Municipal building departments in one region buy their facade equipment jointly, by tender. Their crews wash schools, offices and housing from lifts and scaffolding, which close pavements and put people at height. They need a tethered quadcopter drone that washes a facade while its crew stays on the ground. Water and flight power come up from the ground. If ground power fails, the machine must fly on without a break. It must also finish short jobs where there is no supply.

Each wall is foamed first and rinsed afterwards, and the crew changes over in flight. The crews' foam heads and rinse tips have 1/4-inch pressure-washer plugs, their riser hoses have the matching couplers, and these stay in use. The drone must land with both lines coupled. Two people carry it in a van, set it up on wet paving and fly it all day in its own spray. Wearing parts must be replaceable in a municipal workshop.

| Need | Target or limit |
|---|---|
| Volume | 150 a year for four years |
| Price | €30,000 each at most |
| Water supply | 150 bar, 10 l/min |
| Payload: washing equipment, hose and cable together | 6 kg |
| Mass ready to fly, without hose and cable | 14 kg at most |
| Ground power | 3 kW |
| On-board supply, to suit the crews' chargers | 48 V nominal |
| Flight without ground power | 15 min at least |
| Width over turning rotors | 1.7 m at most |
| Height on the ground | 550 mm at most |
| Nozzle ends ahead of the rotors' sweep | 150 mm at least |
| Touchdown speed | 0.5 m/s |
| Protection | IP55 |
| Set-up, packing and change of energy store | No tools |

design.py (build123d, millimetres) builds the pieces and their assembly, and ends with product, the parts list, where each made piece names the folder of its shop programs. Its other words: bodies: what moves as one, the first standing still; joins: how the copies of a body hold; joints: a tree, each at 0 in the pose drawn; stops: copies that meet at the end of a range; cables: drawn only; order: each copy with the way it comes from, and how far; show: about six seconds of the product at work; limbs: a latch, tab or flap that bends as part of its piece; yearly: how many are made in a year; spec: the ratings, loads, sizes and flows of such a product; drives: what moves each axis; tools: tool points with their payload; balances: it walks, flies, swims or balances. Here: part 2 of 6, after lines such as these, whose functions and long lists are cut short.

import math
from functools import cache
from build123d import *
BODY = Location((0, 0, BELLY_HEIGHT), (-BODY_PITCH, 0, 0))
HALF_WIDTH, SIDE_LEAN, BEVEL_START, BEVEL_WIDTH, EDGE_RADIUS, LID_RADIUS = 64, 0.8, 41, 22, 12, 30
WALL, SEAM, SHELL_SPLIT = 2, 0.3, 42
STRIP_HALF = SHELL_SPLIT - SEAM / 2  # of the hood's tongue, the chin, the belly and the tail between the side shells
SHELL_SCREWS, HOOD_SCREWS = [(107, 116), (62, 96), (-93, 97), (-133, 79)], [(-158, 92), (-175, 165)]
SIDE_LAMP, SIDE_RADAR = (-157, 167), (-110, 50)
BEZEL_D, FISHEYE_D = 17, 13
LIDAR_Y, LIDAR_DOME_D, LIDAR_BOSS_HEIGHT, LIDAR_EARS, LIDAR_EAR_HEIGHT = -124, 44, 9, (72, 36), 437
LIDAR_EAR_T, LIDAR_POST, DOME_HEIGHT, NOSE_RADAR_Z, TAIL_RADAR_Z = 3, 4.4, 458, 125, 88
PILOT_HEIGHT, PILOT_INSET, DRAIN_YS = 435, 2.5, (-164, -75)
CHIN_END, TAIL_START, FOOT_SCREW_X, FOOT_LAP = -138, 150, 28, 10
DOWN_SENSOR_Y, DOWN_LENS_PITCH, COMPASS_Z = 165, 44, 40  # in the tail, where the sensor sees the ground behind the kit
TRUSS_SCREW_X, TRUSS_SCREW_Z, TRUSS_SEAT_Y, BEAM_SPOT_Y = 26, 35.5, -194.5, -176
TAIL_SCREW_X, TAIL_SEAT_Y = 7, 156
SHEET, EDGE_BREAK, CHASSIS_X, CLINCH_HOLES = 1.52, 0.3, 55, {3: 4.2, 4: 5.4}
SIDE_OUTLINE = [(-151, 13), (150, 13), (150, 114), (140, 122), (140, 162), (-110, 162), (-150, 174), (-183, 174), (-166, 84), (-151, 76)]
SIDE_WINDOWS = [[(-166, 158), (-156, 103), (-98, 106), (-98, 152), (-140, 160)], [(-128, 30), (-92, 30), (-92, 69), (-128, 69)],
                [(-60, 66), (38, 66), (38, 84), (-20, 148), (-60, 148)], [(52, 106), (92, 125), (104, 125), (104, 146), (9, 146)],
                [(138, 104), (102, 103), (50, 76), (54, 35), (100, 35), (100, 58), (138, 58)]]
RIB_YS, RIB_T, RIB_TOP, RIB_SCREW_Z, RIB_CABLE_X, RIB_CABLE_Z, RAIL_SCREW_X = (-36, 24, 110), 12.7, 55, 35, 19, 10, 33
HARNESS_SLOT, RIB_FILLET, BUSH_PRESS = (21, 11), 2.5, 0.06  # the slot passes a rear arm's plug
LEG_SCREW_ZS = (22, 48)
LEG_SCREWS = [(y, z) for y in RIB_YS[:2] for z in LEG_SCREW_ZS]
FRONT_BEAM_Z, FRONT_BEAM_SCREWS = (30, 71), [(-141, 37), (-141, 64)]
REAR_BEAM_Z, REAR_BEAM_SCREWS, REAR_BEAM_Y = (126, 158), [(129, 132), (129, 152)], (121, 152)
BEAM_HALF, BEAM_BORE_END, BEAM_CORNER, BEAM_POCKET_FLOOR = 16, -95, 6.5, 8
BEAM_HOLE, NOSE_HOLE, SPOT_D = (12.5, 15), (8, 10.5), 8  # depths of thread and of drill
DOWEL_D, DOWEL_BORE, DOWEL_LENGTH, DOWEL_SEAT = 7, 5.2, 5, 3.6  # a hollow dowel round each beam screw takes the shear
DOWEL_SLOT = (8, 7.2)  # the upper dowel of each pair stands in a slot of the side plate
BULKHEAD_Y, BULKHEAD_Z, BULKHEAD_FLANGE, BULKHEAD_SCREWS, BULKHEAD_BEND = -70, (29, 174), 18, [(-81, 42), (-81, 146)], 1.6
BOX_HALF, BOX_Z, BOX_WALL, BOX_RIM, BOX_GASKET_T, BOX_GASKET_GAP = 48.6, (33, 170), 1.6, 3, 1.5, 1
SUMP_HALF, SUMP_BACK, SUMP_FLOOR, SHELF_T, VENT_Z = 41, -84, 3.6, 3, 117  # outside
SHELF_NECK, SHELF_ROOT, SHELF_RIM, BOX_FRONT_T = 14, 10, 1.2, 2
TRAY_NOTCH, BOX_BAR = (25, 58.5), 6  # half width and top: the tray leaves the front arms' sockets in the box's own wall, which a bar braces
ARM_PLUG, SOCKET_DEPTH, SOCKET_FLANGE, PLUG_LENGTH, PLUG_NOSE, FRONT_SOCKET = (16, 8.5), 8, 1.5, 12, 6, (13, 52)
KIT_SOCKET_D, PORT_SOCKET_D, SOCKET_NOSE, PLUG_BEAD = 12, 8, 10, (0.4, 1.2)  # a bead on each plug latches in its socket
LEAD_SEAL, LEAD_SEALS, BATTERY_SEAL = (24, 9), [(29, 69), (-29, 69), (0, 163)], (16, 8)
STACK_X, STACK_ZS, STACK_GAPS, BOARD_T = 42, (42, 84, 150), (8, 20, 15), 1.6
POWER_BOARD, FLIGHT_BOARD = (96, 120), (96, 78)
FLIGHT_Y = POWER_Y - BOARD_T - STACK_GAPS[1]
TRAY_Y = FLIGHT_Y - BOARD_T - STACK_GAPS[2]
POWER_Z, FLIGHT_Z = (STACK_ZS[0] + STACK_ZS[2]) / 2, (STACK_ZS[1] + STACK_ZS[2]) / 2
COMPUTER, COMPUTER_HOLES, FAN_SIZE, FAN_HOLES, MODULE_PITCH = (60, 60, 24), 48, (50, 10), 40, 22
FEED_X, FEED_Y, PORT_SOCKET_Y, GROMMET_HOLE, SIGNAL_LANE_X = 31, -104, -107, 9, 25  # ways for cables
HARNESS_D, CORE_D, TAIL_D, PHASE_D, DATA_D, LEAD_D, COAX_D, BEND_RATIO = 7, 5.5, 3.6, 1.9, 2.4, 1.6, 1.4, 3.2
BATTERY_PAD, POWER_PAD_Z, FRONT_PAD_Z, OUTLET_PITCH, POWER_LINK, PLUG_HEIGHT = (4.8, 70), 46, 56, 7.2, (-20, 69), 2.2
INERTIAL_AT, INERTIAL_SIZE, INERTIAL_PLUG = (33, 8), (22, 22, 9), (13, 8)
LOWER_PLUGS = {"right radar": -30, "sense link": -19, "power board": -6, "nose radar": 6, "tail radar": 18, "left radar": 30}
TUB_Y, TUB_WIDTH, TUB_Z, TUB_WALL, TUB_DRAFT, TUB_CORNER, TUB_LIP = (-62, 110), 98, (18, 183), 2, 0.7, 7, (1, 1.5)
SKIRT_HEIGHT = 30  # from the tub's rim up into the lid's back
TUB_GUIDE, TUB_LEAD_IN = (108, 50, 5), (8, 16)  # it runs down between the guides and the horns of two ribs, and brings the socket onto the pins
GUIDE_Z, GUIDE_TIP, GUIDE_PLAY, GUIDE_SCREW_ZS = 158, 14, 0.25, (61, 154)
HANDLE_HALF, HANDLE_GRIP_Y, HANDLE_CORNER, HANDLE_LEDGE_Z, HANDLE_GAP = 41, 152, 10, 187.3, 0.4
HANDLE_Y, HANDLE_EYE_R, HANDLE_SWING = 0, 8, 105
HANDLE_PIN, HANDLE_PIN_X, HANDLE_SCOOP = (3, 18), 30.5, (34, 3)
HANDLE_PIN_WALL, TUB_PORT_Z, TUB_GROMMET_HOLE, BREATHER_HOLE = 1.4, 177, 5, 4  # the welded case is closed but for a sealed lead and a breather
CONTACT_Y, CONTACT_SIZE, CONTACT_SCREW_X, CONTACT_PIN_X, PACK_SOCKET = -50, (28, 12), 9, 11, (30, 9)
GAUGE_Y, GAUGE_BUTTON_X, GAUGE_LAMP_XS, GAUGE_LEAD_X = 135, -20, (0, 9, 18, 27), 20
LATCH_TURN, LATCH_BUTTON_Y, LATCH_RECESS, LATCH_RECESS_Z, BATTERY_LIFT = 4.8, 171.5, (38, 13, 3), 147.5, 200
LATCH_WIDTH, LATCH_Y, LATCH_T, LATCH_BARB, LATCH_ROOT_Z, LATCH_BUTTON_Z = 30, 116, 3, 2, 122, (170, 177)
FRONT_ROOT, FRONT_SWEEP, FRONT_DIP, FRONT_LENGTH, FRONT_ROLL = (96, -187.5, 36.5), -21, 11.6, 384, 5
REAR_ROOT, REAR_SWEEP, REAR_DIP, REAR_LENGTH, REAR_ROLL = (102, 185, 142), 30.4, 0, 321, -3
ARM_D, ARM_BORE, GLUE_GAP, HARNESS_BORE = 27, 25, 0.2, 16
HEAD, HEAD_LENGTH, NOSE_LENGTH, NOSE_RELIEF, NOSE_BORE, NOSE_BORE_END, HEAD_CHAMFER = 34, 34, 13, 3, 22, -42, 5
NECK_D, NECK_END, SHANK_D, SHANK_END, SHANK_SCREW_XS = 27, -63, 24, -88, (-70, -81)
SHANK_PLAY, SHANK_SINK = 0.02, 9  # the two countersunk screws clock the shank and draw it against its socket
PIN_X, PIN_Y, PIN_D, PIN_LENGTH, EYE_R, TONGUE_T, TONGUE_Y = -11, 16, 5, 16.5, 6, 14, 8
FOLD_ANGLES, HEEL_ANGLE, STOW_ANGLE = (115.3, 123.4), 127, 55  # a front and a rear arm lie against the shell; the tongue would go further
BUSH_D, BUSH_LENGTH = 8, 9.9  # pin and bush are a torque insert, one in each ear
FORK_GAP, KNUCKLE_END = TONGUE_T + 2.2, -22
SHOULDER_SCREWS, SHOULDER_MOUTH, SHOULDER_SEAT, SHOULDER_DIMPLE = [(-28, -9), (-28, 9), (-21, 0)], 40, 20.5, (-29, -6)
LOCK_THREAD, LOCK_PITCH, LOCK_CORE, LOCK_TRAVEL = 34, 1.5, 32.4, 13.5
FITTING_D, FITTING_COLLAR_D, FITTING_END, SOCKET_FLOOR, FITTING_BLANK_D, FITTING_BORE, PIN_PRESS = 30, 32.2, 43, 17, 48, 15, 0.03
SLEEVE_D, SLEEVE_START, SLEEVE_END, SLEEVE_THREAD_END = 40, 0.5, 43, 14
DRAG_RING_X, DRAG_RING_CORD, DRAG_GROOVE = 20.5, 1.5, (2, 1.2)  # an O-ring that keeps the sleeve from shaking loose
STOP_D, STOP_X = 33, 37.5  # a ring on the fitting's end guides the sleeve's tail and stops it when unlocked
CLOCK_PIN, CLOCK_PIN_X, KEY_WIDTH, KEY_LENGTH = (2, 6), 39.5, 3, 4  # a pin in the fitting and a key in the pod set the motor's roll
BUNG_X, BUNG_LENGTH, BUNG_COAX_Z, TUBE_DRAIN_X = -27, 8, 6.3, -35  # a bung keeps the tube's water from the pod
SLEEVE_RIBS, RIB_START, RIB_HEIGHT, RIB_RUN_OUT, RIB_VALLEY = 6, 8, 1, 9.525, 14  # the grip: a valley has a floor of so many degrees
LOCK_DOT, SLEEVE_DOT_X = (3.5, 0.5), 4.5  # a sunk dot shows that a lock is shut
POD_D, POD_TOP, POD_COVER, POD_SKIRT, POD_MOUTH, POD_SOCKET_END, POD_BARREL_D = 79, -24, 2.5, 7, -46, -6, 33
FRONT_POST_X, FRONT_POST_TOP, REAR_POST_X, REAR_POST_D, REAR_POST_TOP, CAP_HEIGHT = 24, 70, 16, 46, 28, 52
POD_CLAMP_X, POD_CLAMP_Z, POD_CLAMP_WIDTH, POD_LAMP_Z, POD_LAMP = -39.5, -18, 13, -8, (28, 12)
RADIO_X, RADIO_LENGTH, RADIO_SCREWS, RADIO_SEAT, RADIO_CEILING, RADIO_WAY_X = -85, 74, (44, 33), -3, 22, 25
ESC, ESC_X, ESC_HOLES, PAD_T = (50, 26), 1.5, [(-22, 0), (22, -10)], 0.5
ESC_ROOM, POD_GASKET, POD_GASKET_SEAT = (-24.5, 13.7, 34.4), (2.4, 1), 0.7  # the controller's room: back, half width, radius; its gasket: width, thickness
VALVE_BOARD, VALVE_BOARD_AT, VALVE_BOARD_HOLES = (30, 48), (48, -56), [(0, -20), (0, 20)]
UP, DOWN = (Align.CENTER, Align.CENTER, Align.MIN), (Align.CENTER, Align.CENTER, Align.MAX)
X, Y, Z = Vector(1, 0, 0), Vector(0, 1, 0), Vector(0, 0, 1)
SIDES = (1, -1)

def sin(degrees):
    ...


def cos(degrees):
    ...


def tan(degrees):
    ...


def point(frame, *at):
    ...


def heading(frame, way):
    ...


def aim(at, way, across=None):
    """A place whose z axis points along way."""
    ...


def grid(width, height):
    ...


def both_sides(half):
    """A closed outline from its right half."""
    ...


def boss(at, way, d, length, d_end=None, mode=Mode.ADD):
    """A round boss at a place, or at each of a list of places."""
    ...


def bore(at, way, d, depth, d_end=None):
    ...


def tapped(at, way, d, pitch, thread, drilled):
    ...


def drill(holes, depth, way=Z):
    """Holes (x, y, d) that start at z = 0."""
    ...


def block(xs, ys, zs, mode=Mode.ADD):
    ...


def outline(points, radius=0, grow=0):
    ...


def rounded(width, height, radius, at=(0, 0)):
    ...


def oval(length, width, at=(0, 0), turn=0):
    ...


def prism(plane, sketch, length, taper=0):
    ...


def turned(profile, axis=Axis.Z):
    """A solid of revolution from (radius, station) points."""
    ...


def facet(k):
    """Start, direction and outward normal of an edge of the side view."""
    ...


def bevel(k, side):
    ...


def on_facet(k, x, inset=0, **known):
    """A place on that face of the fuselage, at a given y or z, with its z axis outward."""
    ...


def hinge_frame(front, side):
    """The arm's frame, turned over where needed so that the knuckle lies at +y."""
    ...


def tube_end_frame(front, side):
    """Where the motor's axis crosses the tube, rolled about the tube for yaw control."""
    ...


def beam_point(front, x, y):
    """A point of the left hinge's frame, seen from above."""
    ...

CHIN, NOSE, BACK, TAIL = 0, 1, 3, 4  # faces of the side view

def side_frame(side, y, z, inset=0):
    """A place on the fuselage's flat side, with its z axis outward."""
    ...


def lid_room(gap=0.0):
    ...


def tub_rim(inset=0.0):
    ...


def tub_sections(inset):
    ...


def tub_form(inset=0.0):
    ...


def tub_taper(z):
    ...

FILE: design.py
def tub_openings():
    """It locates the pack's socket, which is bonded into it."""
    return [prism(Plane.XY.offset(TUB_Z[0] - 1), rounded(PACK_SOCKET[0] + 0.4, PACK_SOCKET[1] + 0.4, 1.7, (0, CONTACT_Y)), 4, taper=2)]


def tub_lip():
    """It stands round the lid's skirt and locates it for welding."""
    width, height = TUB_LIP
    with BuildPart() as lip:
        add(prism(Plane.XY.offset(TUB_Z[1]), tub_rim(), height))
        add(prism(Plane.XY.offset(TUB_Z[1]), tub_rim(width), height), mode=Mode.SUBTRACT)
    return lip.part


def tub_back(z):
    return TUB_Y[1] - tub_taper(z)


def tub_port(side):
    """On the outside of the tub's rear wall: the gauge's lead leaves on the left, and the breather lies on the right."""
    return aim((side * GAUGE_LEAD_X, tub_back(TUB_PORT_Z), TUB_PORT_Z), (0, cos(TUB_DRAFT), -sin(TUB_DRAFT)), X)


TUB_PORTS = [(tub_port(1), TUB_GROMMET_HOLE), (tub_port(-1), BREATHER_HOLE)]


def make_battery_tub():
    with BuildPart() as tub:
        add(tub_form())
        add(tub_form(TUB_WALL), mode=Mode.SUBTRACT)
        add(tub_lip())
        add(tub_openings(), mode=Mode.SUBTRACT)
        for port, d in TUB_PORTS:
            bore(point(port, 0, 0, 1), heading(port, -Z), d, TUB_WALL + 2)
    return tub.part


@cache
def lid_skin(inset=0.0):
    """The battery's back: the fuselage's faces with a fuller radius, so that its shoulders and its tail are round."""
    with BuildPart() as form:
        block((-100, 100), (-110, 200), (130, 240))
        for k in (BACK, TAIL):
            start, _, out = facet(k)
            split(bisect_by=Plane(start, z_dir=out).offset(-LID_RADIUS), keep=Keep.BOTTOM)
        for side in SIDES:
            for face in (bevel(BACK, side), Plane(side_frame(side, 0, 0))):
                split(bisect_by=face.offset(-LID_RADIUS), keep=Keep.BOTTOM)
        offset(amount=LID_RADIUS - inset, kind=Kind.ARC)
    return form.part


def lid_skirt():
    """The rib inside the lid that is welded to the tub's rim."""
    with BuildPart() as skirt:
        for inset, taper, mode in ((0.1, -0.6, Mode.ADD), (1.4, 0.6, Mode.SUBTRACT)):
            add([prism(Plane.XY.offset(TUB_Z[1]), section, SKIRT_HEIGHT, taper) for section in tub_sections(TUB_LIP[0] + inset)], mode=mode)
    return skirt.part


def lid_share():
    """All above the lid's seam, and all over the tub's rim, where the skirt reaches below the seam to close the case."""
    with BuildPart() as share:
        add(lid_room(-SEAM / 2))
        add(prism(Plane.XY.offset(TUB_Z[1]), tub_rim(), SKIRT_HEIGHT))
    return share.part


def handle_frame():
    return Pos(0, HANDLE_Y, HANDLE_LEDGE_Z + HANDLE_GAP + HANDLE_EYE_R)


@cache
def handle_recess(wall=0.0):
    """The step round the lid's back in which the handle lies; with a wall, the step that it makes inside the lid."""
    front, floor = HANDLE_Y - HANDLE_EYE_R - HANDLE_GAP - wall, HANDLE_LEDGE_Z - wall
    with BuildPart() as recess:
        add(prism(Plane.YZ.offset(-80), outline([(front, floor), (200, floor), (200, floor + 30), (front - 30 * tan(1), floor + 30)]), 160))
        back = rounded(2 * (HANDLE_HALF - wall), 2 * (HANDLE_GRIP_Y - wall), HANDLE_CORNER - wall)
        add(prism(Plane.XY.offset(floor), back, 30, taper=1), mode=Mode.SUBTRACT)
        fillet([edge for edge in recess.edges().group_by(Axis.Z)[0] if abs(edge.center().X) < 70 and edge.center().Y < 190], 1 + max(wall, 0))
    return recess.part


def handle_bosses():
    """They bury the holes for the handle's pins, which so stay blind to the cells."""
    r, start = HANDLE_PIN[0] / 2 + HANDLE_PIN_WALL, HANDLE_PIN_X - 4
    with BuildPart() as bosses:
        for side in SIDES:
            plan = rounded(HANDLE_HALF - start, 2 * r, 1, (side * (HANDLE_HALF + start) / 2, 0))
            add(prism(Plane(handle_frame()).offset(-r), plan, 16, taper=-2))
    return bosses.part


@cache
def lid_form(inset=0.0):
    """The lid's outside; with the wall, the room inside it."""
    with BuildPart() as form:
        add(lid_skin(inset))
        add(handle_recess(inset), mode=Mode.SUBTRACT)
        if inset:
            step = form.edges(Select.NEW).filter_by_position(Axis.Z, HANDLE_LEDGE_Z + 3, 240).filter_by_position(Axis.Y, HANDLE_Y, 200)
            fillet([edge for edge in step if abs(edge.center().X) < HANDLE_HALF - inset + 0.1], inset / 2)
            add(lid_skirt(), mode=Mode.SUBTRACT)
            rim = [edge for edge in form.edges() if edge.center().Y > HANDLE_GRIP_Y + 3 or abs(edge.center().X) > TUB_WIDTH / 2 + 1 and edge.center().Y > HANDLE_Y]
            fillet([edge for edge in rim + list(form.edges(Select.NEW)) if all(abs(end.Z - HANDLE_LEDGE_Z + inset) < 0.01 for end in edge.vertices())], inset / 4)
            add(handle_bosses(), mode=Mode.SUBTRACT)
            fillet(form.edges().filter_by(Axis.X).filter_by_position(Axis.Y, TUB_Y[0], TUB_Y[0] + 5).filter_by_position(Axis.Z, HANDLE_LEDGE_Z, 240), inset / 4)
    return form.part


@cache
def lid_openings():
    """Grille, grooves, button and lamp holes, formed by the outer half of the mould."""
    cuts = [prism(Plane(on_facet(BACK, 4.2 * k - 23.1, 0.8, y=-50)), rounded(1.8, 62, 0.8), 2, taper=-8) for k in range(12)]
    with BuildPart() as grille:
        add(cuts + [prism(Plane(on_facet(BACK, 0, 0.3, y=-50)), rounded(58, 70, 4), 2, taper=-45)])
    gauge = on_facet(BACK, 0, y=GAUGE_Y)
    with BuildPart() as window:
        add(prism(Plane(gauge).offset(-0.6), rounded(64, 15, 4), 2, taper=-15))
        add(prism(Plane(gauge).offset(-4), rounded(11, 7, 2.5, (GAUGE_BUTTON_X, 0)), 5, taper=-4))
        for x in GAUGE_LAMP_XS:
            boss(point(gauge, x, 0, -4), heading(gauge, Z), 2.4, 5, 3.1)
    return [grille.part, window.part]


def latch_notch():
    """The button rises as it is pushed in."""
    low, high = LATCH_BUTTON_Z
    half = LATCH_WIDTH / 2 + 0.5
    return prism(Plane.XZ.offset(-185), outline([(-half - 1.4, low - 8), (half + 1.4, low - 8), (half, high + 5), (-half, high + 5)]), 25)


def make_battery_lid():
    with BuildPart() as lid:
        add(lid_form())
        add(lid_form(WALL), mode=Mode.SUBTRACT)
        add(lid_share(), mode=Mode.INTERSECT)
        add(lid_openings(), mode=Mode.SUBTRACT)
        add(latch_notch(), mode=Mode.SUBTRACT)
        for side in SIDES:
            bore(point(handle_frame(), side * (HANDLE_PIN_X - 1), 0, 0), X * side, HANDLE_PIN[0] + 0.1, HANDLE_PIN[1])
    return lid.part


def make_battery_handle():
    """A bail that completes the lid's form, with a scoop for a fingertip under its grip; in the fuselage's frame."""
    (_, y, z), (width, height) = handle_frame().position, HANDLE_SCOOP
    with BuildPart() as reach:
        block((-70, 70), (y, 200), (HANDLE_LEDGE_Z, 220))
        boss((-70, y, z), X, 2 * HANDLE_EYE_R - 0.1, 140)
    with BuildPart() as handle:
        add(lid_skin())
        add(handle_recess(-HANDLE_GAP), mode=Mode.INTERSECT)
        add(reach.part, mode=Mode.INTERSECT)
        add(prism(Plane.XZ.offset(-HANDLE_GRIP_Y - 8), rounded(width, 2 * height, 2, (0, HANDLE_LEDGE_Z)), -20), mode=Mode.SUBTRACT)
        bore((-70, y, z), X, HANDLE_PIN[0] + 0.25, 140)
    return handle.part


@cache
def make_battery_guide():
    """It carries a rib's horn on up to the bay's mouth and ends in a point; its frame lies on the side plate, with x outward."""

    def section(z, half=None, back=0.0):
        half = half or (RIB_YS[1] - RIB_YS[0] - TUB_GUIDE[1]) / 2 + tub_taper(z) - GUIDE_PLAY
        depth = CHASSIS_X - TUB_WIDTH / 2 + tub_taper(z) - GUIDE_PLAY - back
        return Plane.XY.offset(z) * outline([(0, -half), (0, half), (-depth, half), (-depth, -half)])

    with BuildPart() as guide:
        loft([section(RIB_TOP), section(GUIDE_Z), section(GUIDE_Z + GUIDE_TIP, 0.6, 1)], ruled=True)
        bore([(0, 0, z) for z in GUIDE_SCREW_ZS], -X, 2.3, 9)
    return guide.part


@cache
def make_battery_latch():
    """A spring arm on the tub: its barb hooks into the rear beam, and its button shows under the lid."""
    back, catch, (low, high), foot = LATCH_Y + LATCH_T, LATCH_RECESS_Z + LATCH_RECESS[1] / 2 - 0.5, LATCH_BUTTON_Z, LATCH_ROOT_Z - 24
    tip, pad, under, end = REAR_BEAM_Y[0] + LATCH_BARB, tub_back(LATCH_ROOT_Z), high - LATCH_T, LATCH_BUTTON_Y
    grip = (low + high) / 2
    section = [(tub_back(foot), foot), (tub_back(foot) + LATCH_T, foot), (pad + LATCH_T, LATCH_ROOT_Z - 4), (back, LATCH_ROOT_Z + 2), (back, catch - 10),
               (tip, catch - 1.5), (tip, catch), (back, catch), (back, under - 2), (back + 2, under), (end - LATCH_T, under), (end - LATCH_T, low), (end, low),
               (end, grip - 1.2), (end - 0.8, grip), (end, grip + 1.2), (end, high), (LATCH_Y + 1.5, high), (LATCH_Y, high - 1.5), (LATCH_Y, LATCH_ROOT_Z + 3.5), (pad, LATCH_ROOT_Z - 3)]
    with BuildPart() as latch:
        loft([Plane.YZ * outline(section), Plane.YZ.offset(LATCH_WIDTH / 2) * outline(section, grow=-LATCH_WIDTH / 2 * tan(0.55))])
        mirror(about=Plane.YZ)
    return latch.part


def make_cell_stack():
    """Thirteen pouch cells with pads between them, under their management board, with the blade socket below."""
    floor, middle = TUB_Z[0] + TUB_WALL, sum(TUB_Y) / 2
    with BuildPart() as stack:
        with Locations((0, middle, floor)):
            Box(84, 158, 154, align=UP)
            with GridLocations(0, 12.4, 1, 13):
                Box(88, 10.5, 156, align=UP)
        block((-40, 40), (middle - 76, middle + 76), (floor + 156, floor + 160))
        add(prism(Plane.XY.offset(TUB_Z[0]), rounded(*PACK_SOCKET, 1.5, (0, CONTACT_Y)), TUB_WALL))
        pins = [(side * CONTACT_PIN_X, CONTACT_Y, TUB_Z[0]) for side in SIDES]
        bore(pins, Z, 3.1, 13)
        bore(pins, Z, 5.5, 1.2, 3.1)
        for x in (-6, 0, 6):
            block((x - 0.55, x + 0.55), (CONTACT_Y - 3.1, CONTACT_Y + 3.1), (TUB_Z[0], TUB_Z[0] + 9), Mode.SUBTRACT)
    return stack.part


def make_battery_gauge():
    with BuildPart() as gauge:
        block((-28, 29), (-7, 7), (-WALL - 4, -WALL))
        add(prism(Plane.XY.offset(-WALL), rounded(10.8, 6.8, 2.5, (GAUGE_BUTTON_X, 0)), WALL))
        for x in GAUGE_LAMP_XS:
            boss((x, 0, -WALL), Z, 2.4, WALL - 0.6)
    return gauge.part


def make_battery_contacts():
    """Plus, data and minus. Two pointed pins find the pack first; they and the blades float 1.5 mm each way in the case, and so carry none of its weight."""
    (width, depth), top = CONTACT_SIZE, TUB_Z[0] - SHEET - SHELF_T
    with BuildPart() as contacts:
        block((-width / 2, width / 2), (-depth / 2, depth / 2), (0, top - 0.2))
        for x in (-6, 0, 6):
            block((x - 0.5, x + 0.5), (-3, 3), (0, top + 8))
        for side in SIDES:
            boss((side * CONTACT_PIN_X, 0, top - 1), Z, 3, 10)
            boss((side * CONTACT_PIN_X, 0, top + 9), Z, 3, 3, 0.6)
            bore((side * CONTACT_SCREW_X, 0, 0), Z, 3, 7)
    return contacts.part


# ==== Chassis
BEAM_SCREWS, GUIDE_SCREWS = FRONT_BEAM_SCREWS + REAR_BEAM_SCREWS, [(y, z) for y in RIB_YS[:2] for z in GUIDE_SCREW_ZS]


def side_plate_holes():
    """Place and diameter: clinch nuts, screws and the lamp's lead."""
    return ([(*at, CLINCH_HOLES[3]) for at in SHELL_SCREWS + HOOD_SCREWS] + [(*at, 3.4) for at in GUIDE_SCREWS + BULKHEAD_SCREWS + [(y, RIB_SCREW_Z) for y in RIB_YS]]
            + [(*at, 4.5) for at in LEG_SCREWS] + [(*SIDE_LAMP, 7)])


@cache
def make_side_plate():
    with BuildPart() as plate:
        with BuildSketch():
            add(outline(SIDE_OUTLINE, 4))
            for window in SIDE_WINDOWS:
                add(outline(window, 4), mode=Mode.SUBTRACT)
            add([oval(*DOWEL_SLOT, at, 90) for at in BEAM_SCREWS[1::2]], mode=Mode.SUBTRACT)
        extrude(amount=SHEET)
        for face in plate.faces().filter_by(Axis.Z):  # the window that a finger can reach through the shell
            chamfer(face.inner_wires().sort_by_distance((*SIDE_WINDOWS[-1][3], 0))[0].edges(), EDGE_BREAK)
        drill(side_plate_holes() + [(*at, DOWEL_D) for at in BEAM_SCREWS[::2]], SHEET)
    return plate.part


BELLY_SOCKETS = [(side * FEED_X, FEED_Y, KIT_SOCKET_D) for side in SIDES] + [(0, PORT_SOCKET_Y, PORT_SOCKET_D)]


def make_belly_plate():
    with BuildPart() as plate:
        add(prism(Plane.XY, rounded(2 * STRIP_HALF, TAIL_START - CHIN_END, 1, (0, (TAIL_START + CHIN_END) / 2)), SHEET))
        chamfer(plate.edges().group_by(Axis.Z)[0], EDGE_BREAK)
        for side in SIDES:
            for y in (CHIN_END + FOOT_LAP, TAIL_START - FOOT_LAP):
                bore((side * FOOT_SCREW_X, y, 0), Z, 3.4, SHEET)
            for y in RIB_YS:
                bore((side * RAIL_SCREW_X, y, 0), Z, 4.5, SHEET)
            bore((side * CONTACT_SCREW_X, CONTACT_Y, 0), Z, 3.4, SHEET)
        drill([(x, y, d + 3) for x, y, d in BELLY_SOCKETS], SHEET)
    return plate.part


RIB_WAYS = [(side * RIB_CABLE_X, RIB_CABLE_Z) for side in SIDES]


def rib_outline():
    """A cradle for the battery; its horns lead the tub in."""
    seat = TUB_WIDTH / 2 - tub_taper(RIB_TOP) + 0.2
    half = [(38, SHEET), (CHASSIS_X, 13), (CHASSIS_X, RIB_TOP), (seat + 2, RIB_TOP), (seat, RIB_TOP - 4), (seat, TUB_Z[0])]
    with BuildSketch() as rib:
        add(outline(both_sides(half)))
        fillet(rib.vertices().filter_by_position(Axis.Y, TUB_Z[0], TUB_Z[0]), RIB_FILLET)
        add([oval(*HARNESS_SLOT, at) for at in RIB_WAYS], mode=Mode.SUBTRACT)
    return rib.sketch


@cache
def make_floor_rib():
    with BuildPart() as rib:
        add(prism(Plane.XY, rib_outline(), RIB_T))
        for side in SIDES:
            for z, d in [(z, 4) for z in LEG_SCREW_ZS] + [(RIB_SCREW_Z, 3)]:
                bore((side * CHASSIS_X, z, RIB_T / 2), -X * side, d, 8)
            bore((side * RAIL_SCREW_X, SHEET, RIB_T / 2), Y, 4, TUB_Z[0] - SHEET)
    return rib.part


def beam_outline(front):
    if front:
        corner = beam_point(True, NECK_END + 3.5, -BEAM_HALF)
        half = [(0, corner[1] + corner[0] * tan(-FRONT_SWEEP)), corner, (CHASSIS_X, -149), (CHASSIS_X, -133), (40, -133), (24, -140)]
    else:
        corner, (y0, y1) = beam_point(False, NECK_END, -BEAM_HALF), REAR_BEAM_Y
        half = [(corner[0] - (corner[1] - y1) / tan(REAR_SWEEP), y1), corner, (CHASSIS_X, corner[1] - (CHASSIS_X - corner[0]) / tan(REAR_SWEEP)), (CHASSIS_X, y0)]
    with BuildSketch() as plan:
        add(outline(both_sides(half)))
        fillet([v for v in plan.vertices() if abs(v.X) < 25], BEAM_CORNER)
    return plan.sketch


def beam_pocket(front):
    """Where the two harnesses leave the beam."""
    return rounded(30, 40, BEAM_CORNER, (0, -140)) if front else rounded(44, 17, BEAM_CORNER, (0, 134))


def beam(front):
    low, high = FRONT_BEAM_Z if front else REAR_BEAM_Z
    with BuildPart() as body:
        add(prism(Plane.XY.offset(low), beam_outline(front), high - low))
        add(prism(Plane.XY.offset(low + BEAM_POCKET_FLOOR * front), beam_pocket(front), high - low), mode=Mode.SUBTRACT)
        if not front:
            add(prism(Plane.XZ.offset(-REAR_BEAM_Y[0]), rounded(*LATCH_RECESS[:2], 3.5, (0, LATCH_RECESS_Z)), -LATCH_RECESS[2]), mode=Mode.SUBTRACT)
        for side in SIDES:
            hinge = hinge_frame(front, side)
            seat, inward = point(hinge, NECK_END, 0, 0), heading(hinge, -X)
            bore(seat, inward, SHANK_D, NECK_END - BEAM_BORE_END)
            bore(seat, inward, SHANK_D + 1, 0.5, SHANK_D)
            if front:
                bore(seat, -inward, NECK_D + 0.5, 20)
            for x in SHANK_SCREW_XS:
                bore(point(hinge, x, 0, 0), heading(hinge, -Y), 4.5, BEAM_HALF + 1)
                bore(point(hinge, x, -BEAM_HALF, 0), heading(hinge, Y), SHANK_SINK, (SHANK_SINK - 4.5) / 2, 4.5)
            for y, z in FRONT_BEAM_SCREWS if front else REAR_BEAM_SCREWS:
                tapped((side * CHASSIS_X, y, z), -X * side, 5, 0.8, *BEAM_HOLE)
                bore((side * CHASSIS_X, y, z), -X * side, DOWEL_D - PIN_PRESS, DOWEL_SEAT)
            if front:
                spot = (side * TRUSS_SCREW_X, BEAM_SPOT_Y, TRUSS_SCREW_Z)
                bore(spot, -Y, SPOT_D, 8)
                tapped(spot, Y, 4, 0.7, *NOSE_HOLE)
            else:
                bore((side * TAIL_SCREW_X, REAR_BEAM_Y[1], REAR_ROOT[2]), -Y, 3, 10)
    return body.part


def make_front_beam():
    return beam(True)


def make_rear_beam():
    return beam(False)


def make_bulkhead():
    low, high = BULKHEAD_Z
    with BuildPart() as bulkhead:
        for inset, mode in ((0, Mode.ADD), (SHEET, Mode.SUBTRACT)):
            section = rounded(2 * (CHASSIS_X - inset), 60, BULKHEAD_BEND + SHEET - inset, (0, BULKHEAD_Y - inset - 30))
            add(prism(Plane.XY.offset(low), section, high - low), mode=mode)
        split(bisect_by=Plane.XZ.offset(BULKHEAD_FLANGE - BULKHEAD_Y), keep=Keep.BOTTOM)
        for side in SIDES:
            for z in STACK_ZS:
                bore((side * STACK_X, BULKHEAD_Y, z), -Y, CLINCH_HOLES[3], SHEET)
            for y, z in BULKHEAD_SCREWS:
                bore((side * CHASSIS_X, y, z), -X * side, CLINCH_HOLES[3], SHEET)
    return bulkhead.part


def plate(size, thickness, holes, radius=3):
    with BuildPart() as flat:
        add(prism(Plane.XY, rounded(*size, radius), thickness))
        drill(holes, thickness)
    return flat.part


POWER_HOLES = [(side * STACK_X, z - POWER_Z) for z in STACK_ZS for side in SIDES]
FLIGHT_HOLES = [(side * STACK_X, z - FLIGHT_Z) for z in STACK_ZS[1:] for side in SIDES]
LINK_PEG = (LOWER_PLUGS["power board"], 4.7 - FLIGHT_BOARD[1] / 2)
TRAY_HOLES = [(side * STACK_X, z - FLIGHT_Z) for z in STACK_ZS for side in SIDES]
BOX_Y = (BULKHEAD_Y - SHEET - BOX_GASKET_GAP, TRAY_Y + BOX_GASKET_GAP)
FRONT_SOCKETS = [(side * FRONT_SOCKET[0], FRONT_SOCKET[1]) for side in SIDES]
REAR_SOCKETS, BATTERY_LEAD_Z = [(side * RIB_CABLE_X, RIB_CABLE_Z + 0.5) for side in SIDES], RIB_CABLE_Z + 0.5
OUTLETS = [(side * x, z) for x, z in ((FRONT_SOCKET[0], FRONT_PAD_Z), (RIB_CABLE_X, POWER_PAD_Z)) for side in SIDES]  # each arm's pair of pads on the power board


def box_section(grow=0.0, z=0.0):
    """The avionics box seen from the front, about a frame at height z."""
    return rounded(2 * (BOX_HALF + grow), BOX_Z[1] - BOX_Z[0] + 2 * grow, 2 + grow, (0, sum(BOX_Z) / 2 - z))


def plug_section(grow=0.0, at=(0, 0)):
    return rounded(ARM_PLUG[0] + 2 * grow, ARM_PLUG[1] + 2 * grow, 3 + grow, at)


def tray_notch(grow=0.0, z=0.0):
    half, top = TRAY_NOTCH
    return rounded(2 * (half + grow), top + 2 * grow, 2 + grow, (0, top / 2 - z))


def make_computer_tray():
    """It is the lid of the avionics box; every lead that passes it has a plug."""
    with BuildPart() as tray:
        with BuildSketch():
            add(box_section(BOX_RIM, FLIGHT_Z))
            add(tray_notch(z=FLIGHT_Z), mode=Mode.SUBTRACT)
            add([oval(*LEAD_SEAL, (x, z - FLIGHT_Z)) for x, z in LEAD_SEALS], mode=Mode.SUBTRACT)
        extrude(amount=SHEET)
        drill([(*at, 3.4) for at in TRAY_HOLES + grid(COMPUTER_HOLES, COMPUTER_HOLES)], SHEET)
    return tray.part


def make_box_gasket():
    with BuildPart() as gasket:
        with BuildSketch():
            add(box_section(BOX_RIM))
            add(box_section(), mode=Mode.SUBTRACT)
        extrude(amount=BOX_GASKET_T)
    return gasket.part


def box_mouth():
    """What the tray covers."""
    with BuildSketch() as mouth:
        add(box_section())
        add(tray_notch(BOX_RIM), mode=Mode.SUBTRACT)
    return mouth.sketch


def make_tray_gasket():
    with BuildPart() as gasket:
        with BuildSketch():
            add(box_section(BOX_RIM))
            add([tray_notch(), box_mouth()], mode=Mode.SUBTRACT)
        extrude(amount=BOX_GASKET_T)
    return gasket.part

def make_avionics_box():
    """In the fuselage's frame. A shelf behind the sump locates the battery's contacts, which are screwed through it to the belly plate."""
    (back, front), (width, depth) = BOX_Y, CONTACT_SIZE
    front_wall, rear_wall = Plane.XZ.offset(-front), Plane.XZ.offset(-SUMP_BACK)
    with BuildPart() as box:
        add(prism(Plane.XZ.offset(-back), box_section(BOX_WALL), back - front))
        add([prism(Plane.XZ.offset(-y), box_section(BOX_RIM), BOX_FRONT_T) for y in (back, front + BOX_FRONT_T)])
        block((-SUMP_HALF, SUMP_HALF), (front, SUMP_BACK), (SUMP_FLOOR, BOX_Z[0]))
        block((-SHELF_NECK / 2, SHELF_NECK / 2), (SUMP_BACK - SHELF_ROOT, CONTACT_Y), (SHEET, SHEET + SHELF_T))
        add(prism(Plane.XY.offset(SHEET), rounded(width + 2 * SHELF_RIM, depth + SHELF_RIM, 1, (0, CONTACT_Y - SHELF_RIM / 2)), SHELF_T + SHELF_RIM))
        block((-width / 2 - 0.1, width / 2 + 0.1), (CONTACT_Y - depth / 2 - 0.1, CONTACT_Y + depth), (SHEET + SHELF_T, TUB_Z[0]), Mode.SUBTRACT)
        add([prism(Plane.XZ.offset(-back), box_section(), back - front - BOX_FRONT_T), prism(front_wall, box_mouth(), -BOX_FRONT_T)], mode=Mode.SUBTRACT)
        block((BOX_WALL - SUMP_HALF, SUMP_HALF - BOX_WALL), (front + BOX_FRONT_T, SUMP_BACK - BOX_WALL), (SUMP_FLOOR + BOX_WALL, BOX_Z[0]), Mode.SUBTRACT)
        block((-BOX_HALF, BOX_HALF), (front, front + BOX_BAR), (TRAY_NOTCH[1], TRAY_NOTCH[1] + BOX_RIM))
        add([prism(front_wall, plug_section(0.2, at), -BOX_FRONT_T) for at in FRONT_SOCKETS], mode=Mode.SUBTRACT)
        add([prism(rear_wall, plug_section(0.2, at), BOX_WALL) for at in REAR_SOCKETS], mode=Mode.SUBTRACT)
        add(prism(rear_wall, oval(*BATTERY_SEAL, (0, BATTERY_LEAD_Z)), BOX_WALL), mode=Mode.SUBTRACT)
        drill([(x, y, d + 0.2) for x, y, d in BELLY_SOCKETS], SUMP_FLOOR + BOX_WALL)
        bore([(side * CONTACT_SCREW_X, CONTACT_Y, 0) for side in SIDES], Z, 3.4, SHEET + SHELF_T)
        bore((BOX_HALF, FLIGHT_Y, VENT_Z), X, 4, BOX_WALL)
    return box.part


def arm_plug_nose():
    rise, width = PLUG_BEAD
    return [prism(Plane.XY.offset(SOCKET_FLANGE), plug_section(-1), -PLUG_NOSE), prism(Plane.XY.offset(SOCKET_FLANGE - PLUG_NOSE / 2), plug_section(rise - 1), -width)]


@cache
def make_arm_socket():
    """It snaps into a wall, on the gasket under its flange; its frame lies on the wall's outside."""
    with BuildPart() as socket:
        add(prism(Plane.XY, plug_section(0.2), -SOCKET_DEPTH))
        add(prism(Plane.XY, plug_section(1.5), SOCKET_FLANGE))
        add(arm_plug_nose(), mode=Mode.SUBTRACT)
    return socket.part


@cache
def make_arm_plug():
    with BuildPart() as plug:
        add(prism(Plane.XY.offset(SOCKET_FLANGE), plug_section(), PLUG_LENGTH))
        add(arm_plug_nose())
    return plug.part


def round_plug_nose(d):
    r, (rise, width), middle = d / 2 - 1.5, PLUG_BEAD, SOCKET_NOSE / 2
    return [(0, 2), (r, 2), (r, middle - width), (r + rise, middle), (r, middle), (r, SOCKET_NOSE)]


@cache
def make_round_socket(d):
    r = d / 2
    return turned([(0, -SOCKET_DEPTH), (r + 0.1, -SOCKET_DEPTH), (r + 0.1, 0), (r + 1, 0), (r + 1, SOCKET_NOSE), *round_plug_nose(d)[::-1]])


@cache
def make_round_plug(d):
    r = d / 2
    return turned([*round_plug_nose(d), (r + 1, SOCKET_NOSE), (r + 1, SOCKET_NOSE + PLUG_LENGTH), (r - 1, 2 * PLUG_LENGTH + 2), (0, 2 * PLUG_LENGTH + 2)])


@cache
def make_lead_seal(size, wall, lead):
    """A split oval grommet, whose lips close round the leads; its frame lies on the wall's outside."""
    length, width = size
    with BuildPart() as seal:
        add(prism(Plane.XY, oval(length, width), -wall))
        add([prism(Plane.XY.offset(z), oval(length + 1.4, width + 1.4), 1.2) for z in (0, -wall - 1.2)])
        add(prism(Plane.XY.offset(2), oval(length - 1.6, lead), -wall - 4), mode=Mode.SUBTRACT)
    return seal.part


@cache
def make_harness_bush():
    length, width = HARNESS_SLOT
    with BuildPart() as bush:
        add(prism(Plane.XY, oval(length + BUSH_PRESS, width + BUSH_PRESS), -RIB_T))
        add(prism(Plane.XY, oval(length + 1.4, width + 1.4), 0.6))
        add(prism(Plane.XY.offset(1), oval(length - 1.2, width - 1.2), -RIB_T - 1), mode=Mode.SUBTRACT)
    return bush.part


def make_box_vent():
    return turned([(0, 0), (4.5, 0), (4.5, 0.3), (0, 0.3)])


def make_power_board():
    leads = [(side * x, z - POWER_Z, 4.4) for side in SIDES for x, z in (BATTERY_PAD, (FEED_X, POWER_PAD_Z))]
    leads += [(x + side * OUTLET_PITCH / 2, z - POWER_Z, 2.85) for x, z in OUTLETS for side in SIDES]
    return plate(POWER_BOARD, BOARD_T, [(*at, 3.2) for at in POWER_HOLES] + leads)


def make_flight_controller():
    return plate(FLIGHT_BOARD, BOARD_T, [(*at, 3.2) for at in FLIGHT_HOLES] + [(*LINK_PEG, 3)])


@cache
def make_motor_controller():
    return plate(ESC, BOARD_T, [(*at, 2.7) for at in ESC_HOLES], 2)


def make_valve_board():
    return plate(VALVE_BOARD, BOARD_T, [(*at, 3.2) for at in VALVE_BOARD_HOLES], 2)


# ==== Bought sensors and modules
def make_vision_computer():
    width, height, depth = COMPUTER
    with BuildPart() as computer:
        block((-width / 2, width / 2), (-height / 2, height / 2), (0, 10))
        with GridLocations(0, 3.8, 1, 16):
            Box(width, 1.2, depth, align=UP)
        for x, y in grid(FAN_HOLES, FAN_HOLES):
            boss((x, y, 0), Z, 6.5, depth)
            bore((x, y, depth), -Z, 3, 8)
        for x, y in grid(COMPUTER_HOLES, COMPUTER_HOLES):
            bore((x, y, 0), Z, 3, 6)
    return computer.part


@cache
def make_fan():
    size, depth = FAN_SIZE
    with BuildPart() as fan:
        add(plate((size, size), depth, [(0, 0, size - 3)] + [(*at, 3.4) for at in grid(FAN_HOLES, FAN_HOLES)], 4))
        Cylinder(12.5, depth - 0.5, align=UP)
        for k in range(3):
            with Locations(Rot(Z=120 * k) * Pos(18, 0, 1)):
                Box(13, 3.5, 2)
        for k in range(7):
            with Locations(Rot(Z=360 / 7 * k) * Pos(17, 0, 6) * Rot(X=32)):
                Box(11, 10, 0.8)
    return fan.part


def module(width, height, depth):
    """A shielded module, stuck on by its flat face."""
    with BuildPart() as case:
        add(prism(Plane.XY, rounded(width, height, 2), -1.6))
        add(prism(Plane.XY, rounded(width - 4, height - 4, 1), -depth))
    return case.part


def make_radio():
    return module(38, 17, 6)


def make_satellite_receiver():
    return module(38, 16, 6)


@cache
def make_radar():
    return module(28, 30, 5)


@cache
def make_radio_amplifier():
    return module(38, 17, 5)


def make_compass():
    return module(16, 16, 5)


def make_inertial_module():
    """Its sensors hang on gel inside the case."""
    return plate(INERTIAL_SIZE[:2], INERTIAL_SIZE[2], [], 2)


def make_lidar():
    """Its frame lies on the ears' upper face."""
    with BuildPart() as lidar:
        add(prism(Plane.XY.offset(-22), rounded(58, 58, 8), 23))
        boss((0, 0, 0), Z, LIDAR_DOME_D, DOME_HEIGHT - LIDAR_EAR_HEIGHT)
        for x, y in grid(*LIDAR_EARS):
            add(prism(Plane.XY, rounded(17, 9, 4, (x * 0.89, y)), -LIDAR_EAR_T))
            bore((x, y, 0), -Z, 2.6, LIDAR_EAR_T)
    return lidar.part


def make_lidar_dome():
    with BuildPart() as dome:
        Sphere(LIDAR_DOME_D / 2, arc_size1=0, align=UP)
    return dome.part


def camera(d, length, proud):
    with BuildPart() as unit:
        boss((0, 0, proud), -Z, d, length)
        with Locations((0, 0, proud + 2 - d / 2)):
            Sphere(d / 2 - 0.2)
    return unit.part


@cache
def make_fisheye_camera():
    return camera(FISHEYE_D, 15, 2.5)


def make_pilot_camera():
    return camera(FISHEYE_D, 15, PILOT_INSET - 0.5)


def make_downward_sensor():
    with BuildPart() as sensor:
        block((-30, 30), (-8, 8), (WALL, WALL + 11))
        with GridLocations(DOWN_LENS_PITCH / 2, 0, 3, 1):
            Cylinder(5, WALL, align=UP)
    return sensor.part


@cache
def make_side_lamp():
    with BuildPart() as lamp:
        add(turned([(0, 2.5), (2.5, 2.5), (3.5, 1), (3.5, -WALL), (5, -WALL), (5, -WALL - 1.5), (0, -WALL - 1.5)]))
    return lamp.part


@cache
def make_intake_mesh():
    with BuildPart() as mesh:
        add(prism(Plane.XY, rounded(90, 18, 2), -0.5))
        with GridLocations(3.5, 0, 24, 1):
            Box(1.2, 13, 2, mode=Mode.SUBTRACT)
    return mesh.part


# ==== Arm fold
KNUCKLE_Y, FORK_END = PIN_Y + EYE_R, PIN_X - EYE_R - 0.03


def shank_profile():
    r = (SHANK_D - SHANK_PLAY) / 2
    return [(r - 0.8, SHANK_END), (r, SHANK_END + 0.8), (r, NECK_END), (NECK_D / 2, NECK_END), (NECK_D / 2, -HEAD_LENGTH)]


def nose_profile():
    r = LOCK_THREAD / 2
    return [(r - 1, NOSE_LENGTH), (r, NOSE_LENGTH - 1), (r, NOSE_RELIEF), (r - 1.1, NOSE_RELIEF), (r - 1.1, 0)]


def head_outline():
    half = HEAD / 2
    with BuildSketch() as head:
        Polygon((-HEAD_LENGTH, -half), (0, -half), (0, half), (half - KNUCKLE_Y, KNUCKLE_Y), (KNUCKLE_END, KNUCKLE_Y), (KNUCKLE_END, half),
                (-HEAD_LENGTH, half), align=None)
    return head.sketch


@cache
def make_root_bracket():
    half = HEAD / 2
    with BuildPart() as bracket:
        add(turned([(0, SHANK_END), *shank_profile(), (0, -HEAD_LENGTH)], Axis.X))
        add(turned([(0, NOSE_LENGTH), *nose_profile(), (0, 0)], Axis.X))
        add(prism(Plane.XY.offset(-half), head_outline(), HEAD))
        chamfer(bracket.edges().filter_by(Axis.X).filter_by_position(Axis.Y, -half, -half).filter_by(lambda edge: abs(edge.center().Z) > 1), HEAD_CHAMFER)
        bore((NOSE_LENGTH, 0, 0), -X, NOSE_BORE, NOSE_LENGTH - NOSE_BORE_END)
        bore((NOSE_BORE_END, 0, 0), -X, HARNESS_BORE, NOSE_BORE_END - SHANK_END)
        block((FORK_END, NOSE_LENGTH), (0, KNUCKLE_Y), (-FORK_GAP / 2, FORK_GAP / 2), Mode.SUBTRACT)
        bore((PIN_X, PIN_Y, -half), Z, BUSH_D, HEAD)
        for x in SHANK_SCREW_XS:
            bore((x, 0, 0), -Y, 4, SHANK_D)
        for x, y in SHOULDER_SCREWS:
            bore((x, y, -half), Z, 3, HEAD)
    return bracket.part


def tongue_outline():
    """The eye, with a flat heel that clears the fork's end wall when the arm is folded."""
    normal = 180 - HEEL_ANGLE
    radial, along = Vector(cos(normal), sin(normal)) * EYE_R, Vector(sin(normal), -cos(normal))
    eye = Vector(PIN_X, PIN_Y)
    upper, lower = eye + radial, eye - radial
    with BuildSketch() as tongue:
        with BuildLine():
            heel = upper + along * 7
            Polyline(upper, heel, (NOSE_LENGTH, heel.Y), (NOSE_LENGTH, TONGUE_Y), lower + along * ((lower.Y - TONGUE_Y) / cos(normal)), lower)
            ThreePointArc(lower, eye - along * EYE_R, upper)
        make_face()
        fillet(tongue.vertices().sort_by_distance(heel)[0], 6.5)
    return tongue.sketch


def fitting_profile():
    r, collar, blank = FITTING_D / 2, FITTING_COLLAR_D / 2, FITTING_BLANK_D / 2 - 0.5
    return [(r - 0.5, FITTING_END), (r, FITTING_END - 1.5), (r, SOCKET_FLOOR), (collar, SOCKET_FLOOR), (collar, -0.8), (blank, -4.5), (blank, PIN_X - EYE_R - 0.5)]


@cache
def make_tube_fitting():
    profile = fitting_profile()
    with BuildPart() as fitting:
        add(prism(Plane.XY.offset(-TONGUE_T / 2), tongue_outline(), TONGUE_T))
        boss((NOSE_LENGTH, 0, 0), X, FITTING_BLANK_D, FITTING_END - NOSE_LENGTH)
        add(turned([(0, FITTING_END), *profile, (0, profile[-1][1])], Axis.X), mode=Mode.INTERSECT)
        bore((SOCKET_FLOOR, 0, 0), X, ARM_D + GLUE_GAP, FITTING_END)
        bore((FITTING_END, 0, 0), -X, ARM_D + GLUE_GAP + 0.8, 0.4, ARM_D + GLUE_GAP)
        bore((CLOCK_PIN_X, 0, 0), Z, CLOCK_PIN[0] + 0.05, FITTING_D)
        bore((NOSE_LENGTH, 0, 0), X, FITTING_BORE, FITTING_END)
        bore((PIN_X, PIN_Y, -TONGUE_T), Z, PIN_D - PIN_PRESS, 2 * TONGUE_T)
    return fitting.part


def sleeve_profile():
    r = SLEEVE_D / 2
    return [(r - 0.6, SLEEVE_START), (r, SLEEVE_START + 0.6), (r, SLEEVE_END - 5), (r - 2, SLEEVE_END)]


def sleeve_bore():
    r, core, tail = LOCK_THREAD / 2, LOCK_CORE / 2, FITTING_D / 2 + 0.1
    return [(r + 0.3, SLEEVE_START), (r, SLEEVE_START + 0.3), (r, SLEEVE_THREAD_END), (core, SLEEVE_THREAD_END), (core, SOCKET_FLOOR), (tail, SOCKET_FLOOR), (tail, STOP_X - LOCK_TRAVEL),
            (STOP_D / 2 + 0.05, STOP_X - LOCK_TRAVEL), (STOP_D / 2 + 0.05, SLEEVE_END)]


def valley_paths():
    """Three points of the arc along the middle of each valley between the grip's ribs, seen along the sleeve."""
    reach = SLEEVE_D / 2 - RIB_HEIGHT + RIB_RUN_OUT / 2
    return [[(reach * cos(a), reach * sin(a)) for a in (360 / SLEEVE_RIBS * k + turn * RIB_VALLEY / 2 for turn in (-1, 0, 1))] for k in range(SLEEVE_RIBS)]


SLEEVE_DOTS = [((SLEEVE_DOT_X, 0, side * SLEEVE_D / 2), -Z * side) for side in SIDES]  # one lies on top, whichever way up the hinge is


@cache
def make_lock_sleeve():
    with BuildPart() as sleeve:
        add(turned(sleeve_profile() + sleeve_bore()[::-1], Axis.X))
        bore((DRAG_RING_X - DRAG_GROOVE[0] / 2, 0, 0), X, FITTING_D + 2 * DRAG_GROOVE[1], DRAG_GROOVE[0])
        with BuildSketch(Plane.YZ.offset(RIB_START)):
            for path in valley_paths():
                SlotArc(Edge.make_three_point_arc(*path), RIB_RUN_OUT)
        extrude(amount=SLEEVE_END, dir=X, mode=Mode.SUBTRACT)
        for at, way in SLEEVE_DOTS:
            bore(at, way, *LOCK_DOT)
    return sleeve.part


@cache
def make_drag_ring():
    with BuildPart() as ring:
        Torus((FITTING_D + DRAG_RING_CORD) / 2, DRAG_RING_CORD / 2)
    return ring.part


def stop_profile():
    r, hole = STOP_D / 2, FITTING_D / 2 + 0.05
    return [(r - 0.3, STOP_X), (r, STOP_X + 0.3), (r, FITTING_END), (hole, FITTING_END), (hole, STOP_X + 0.3), (hole + 0.3, STOP_X)]


@cache
def make_sleeve_stop():
    return turned(stop_profile(), Axis.X)


@cache
def make_pin(d, length):
    with BuildPart() as pin:
        Cylinder(d / 2, length, align=UP)
        chamfer(pin.edges().filter_by(GeomType.CIRCLE), d / 10)
    return pin.part


@cache
def make_hinge_bush():
    """The insert's knurled case, pressed in flush with the ear; its end guides the tongue, and its spring clips are tight on the pin."""
    r, clips = BUSH_D / 2, (PIN_D - PIN_PRESS) / 2
    return turned([(clips, -BUSH_LENGTH), (r - 0.4, -BUSH_LENGTH), (r, 0.6 - BUSH_LENGTH), (r, 0), (clips, 0)])


def arm_tube(front):
    """Its frame lies where the motor's axis crosses it. It has a pin hole for a left arm and one for a right arm, a notch for the pod's key, and a drain."""
    length = FRONT_LENGTH if front else REAR_LENGTH
    with BuildPart() as arm:
        boss((POD_SOCKET_END, 0, 0), -X, ARM_D, length + POD_SOCKET_END - SOCKET_FLOOR)
        bore((0, 0, 0), -X, ARM_BORE, length)
        for side in SIDES:
            hinge = tube_end_frame(front, side).inverse() * BODY * hinge_frame(front, side)
            bore(point(hinge, CLOCK_PIN_X, 0, 0), heading(hinge, Z), CLOCK_PIN[0] + 0.05, ARM_D)
        block((POD_SOCKET_END - KEY_LENGTH - 0.3, 0), (-KEY_WIDTH / 2 - 0.05, KEY_WIDTH / 2 + 0.05), (0, ARM_D), Mode.SUBTRACT)
        bore((TUBE_DRAIN_X, 0, 0), -Z, 3, ARM_D)
    return arm.part


@cache
def make_tube_bung():
    with BuildPart() as bung:
        boss((BUNG_X, 0, 0), X, ARM_BORE, BUNG_LENGTH)
        chamfer(bung.edges().filter_by(GeomType.CIRCLE), 0.8)
        bore((BUNG_X, 0, 0), X, HARNESS_D, BUNG_LENGTH)
        bore((BUNG_X, 0, BUNG_COAX_Z), X, COAX_D, BUNG_LENGTH)
    return bung.part


@cache
def make_front_arm_tube():
    with BuildPart() as arm:
        add(arm_tube(True))
        for x in (-RADIO_WAY_X, RADIO_WAY_X):  # ways for the amplifier's leads
            bore((RADIO_X + x, 0, 0), Z, 8, ARM_D)
    return arm.part


@cache
def make_rear_arm_tube():
    return arm_tube(False)


# ==== Pods
def pod_lamp_frame(front):
    return aim((FRONT_POST_X + POD_BARREL_D / 2 - 0.5 if front else REAR_POST_X + REAR_POST_D / 2, 0, POD_LAMP_Z), X, Z)


def controller_room(grow=0.0):
    """Its mouth on the motor's base."""
    back, half, radius = ESC_ROOM
    with BuildSketch() as mouth:
        add(rounded(2 * (radius + grow), 2 * (half + grow), 1.5 + grow, (back + radius, 0)))
        Circle(radius + grow, mode=Mode.INTERSECT)
    return mouth.sketch


@cache
def make_pod_gasket():
    with BuildPart() as gasket:
        with BuildSketch():
            add(controller_room(POD_GASKET[0]))
            add(controller_room(), mode=Mode.SUBTRACT)
        extrude(amount=POD_GASKET[1])
    return gasket.part
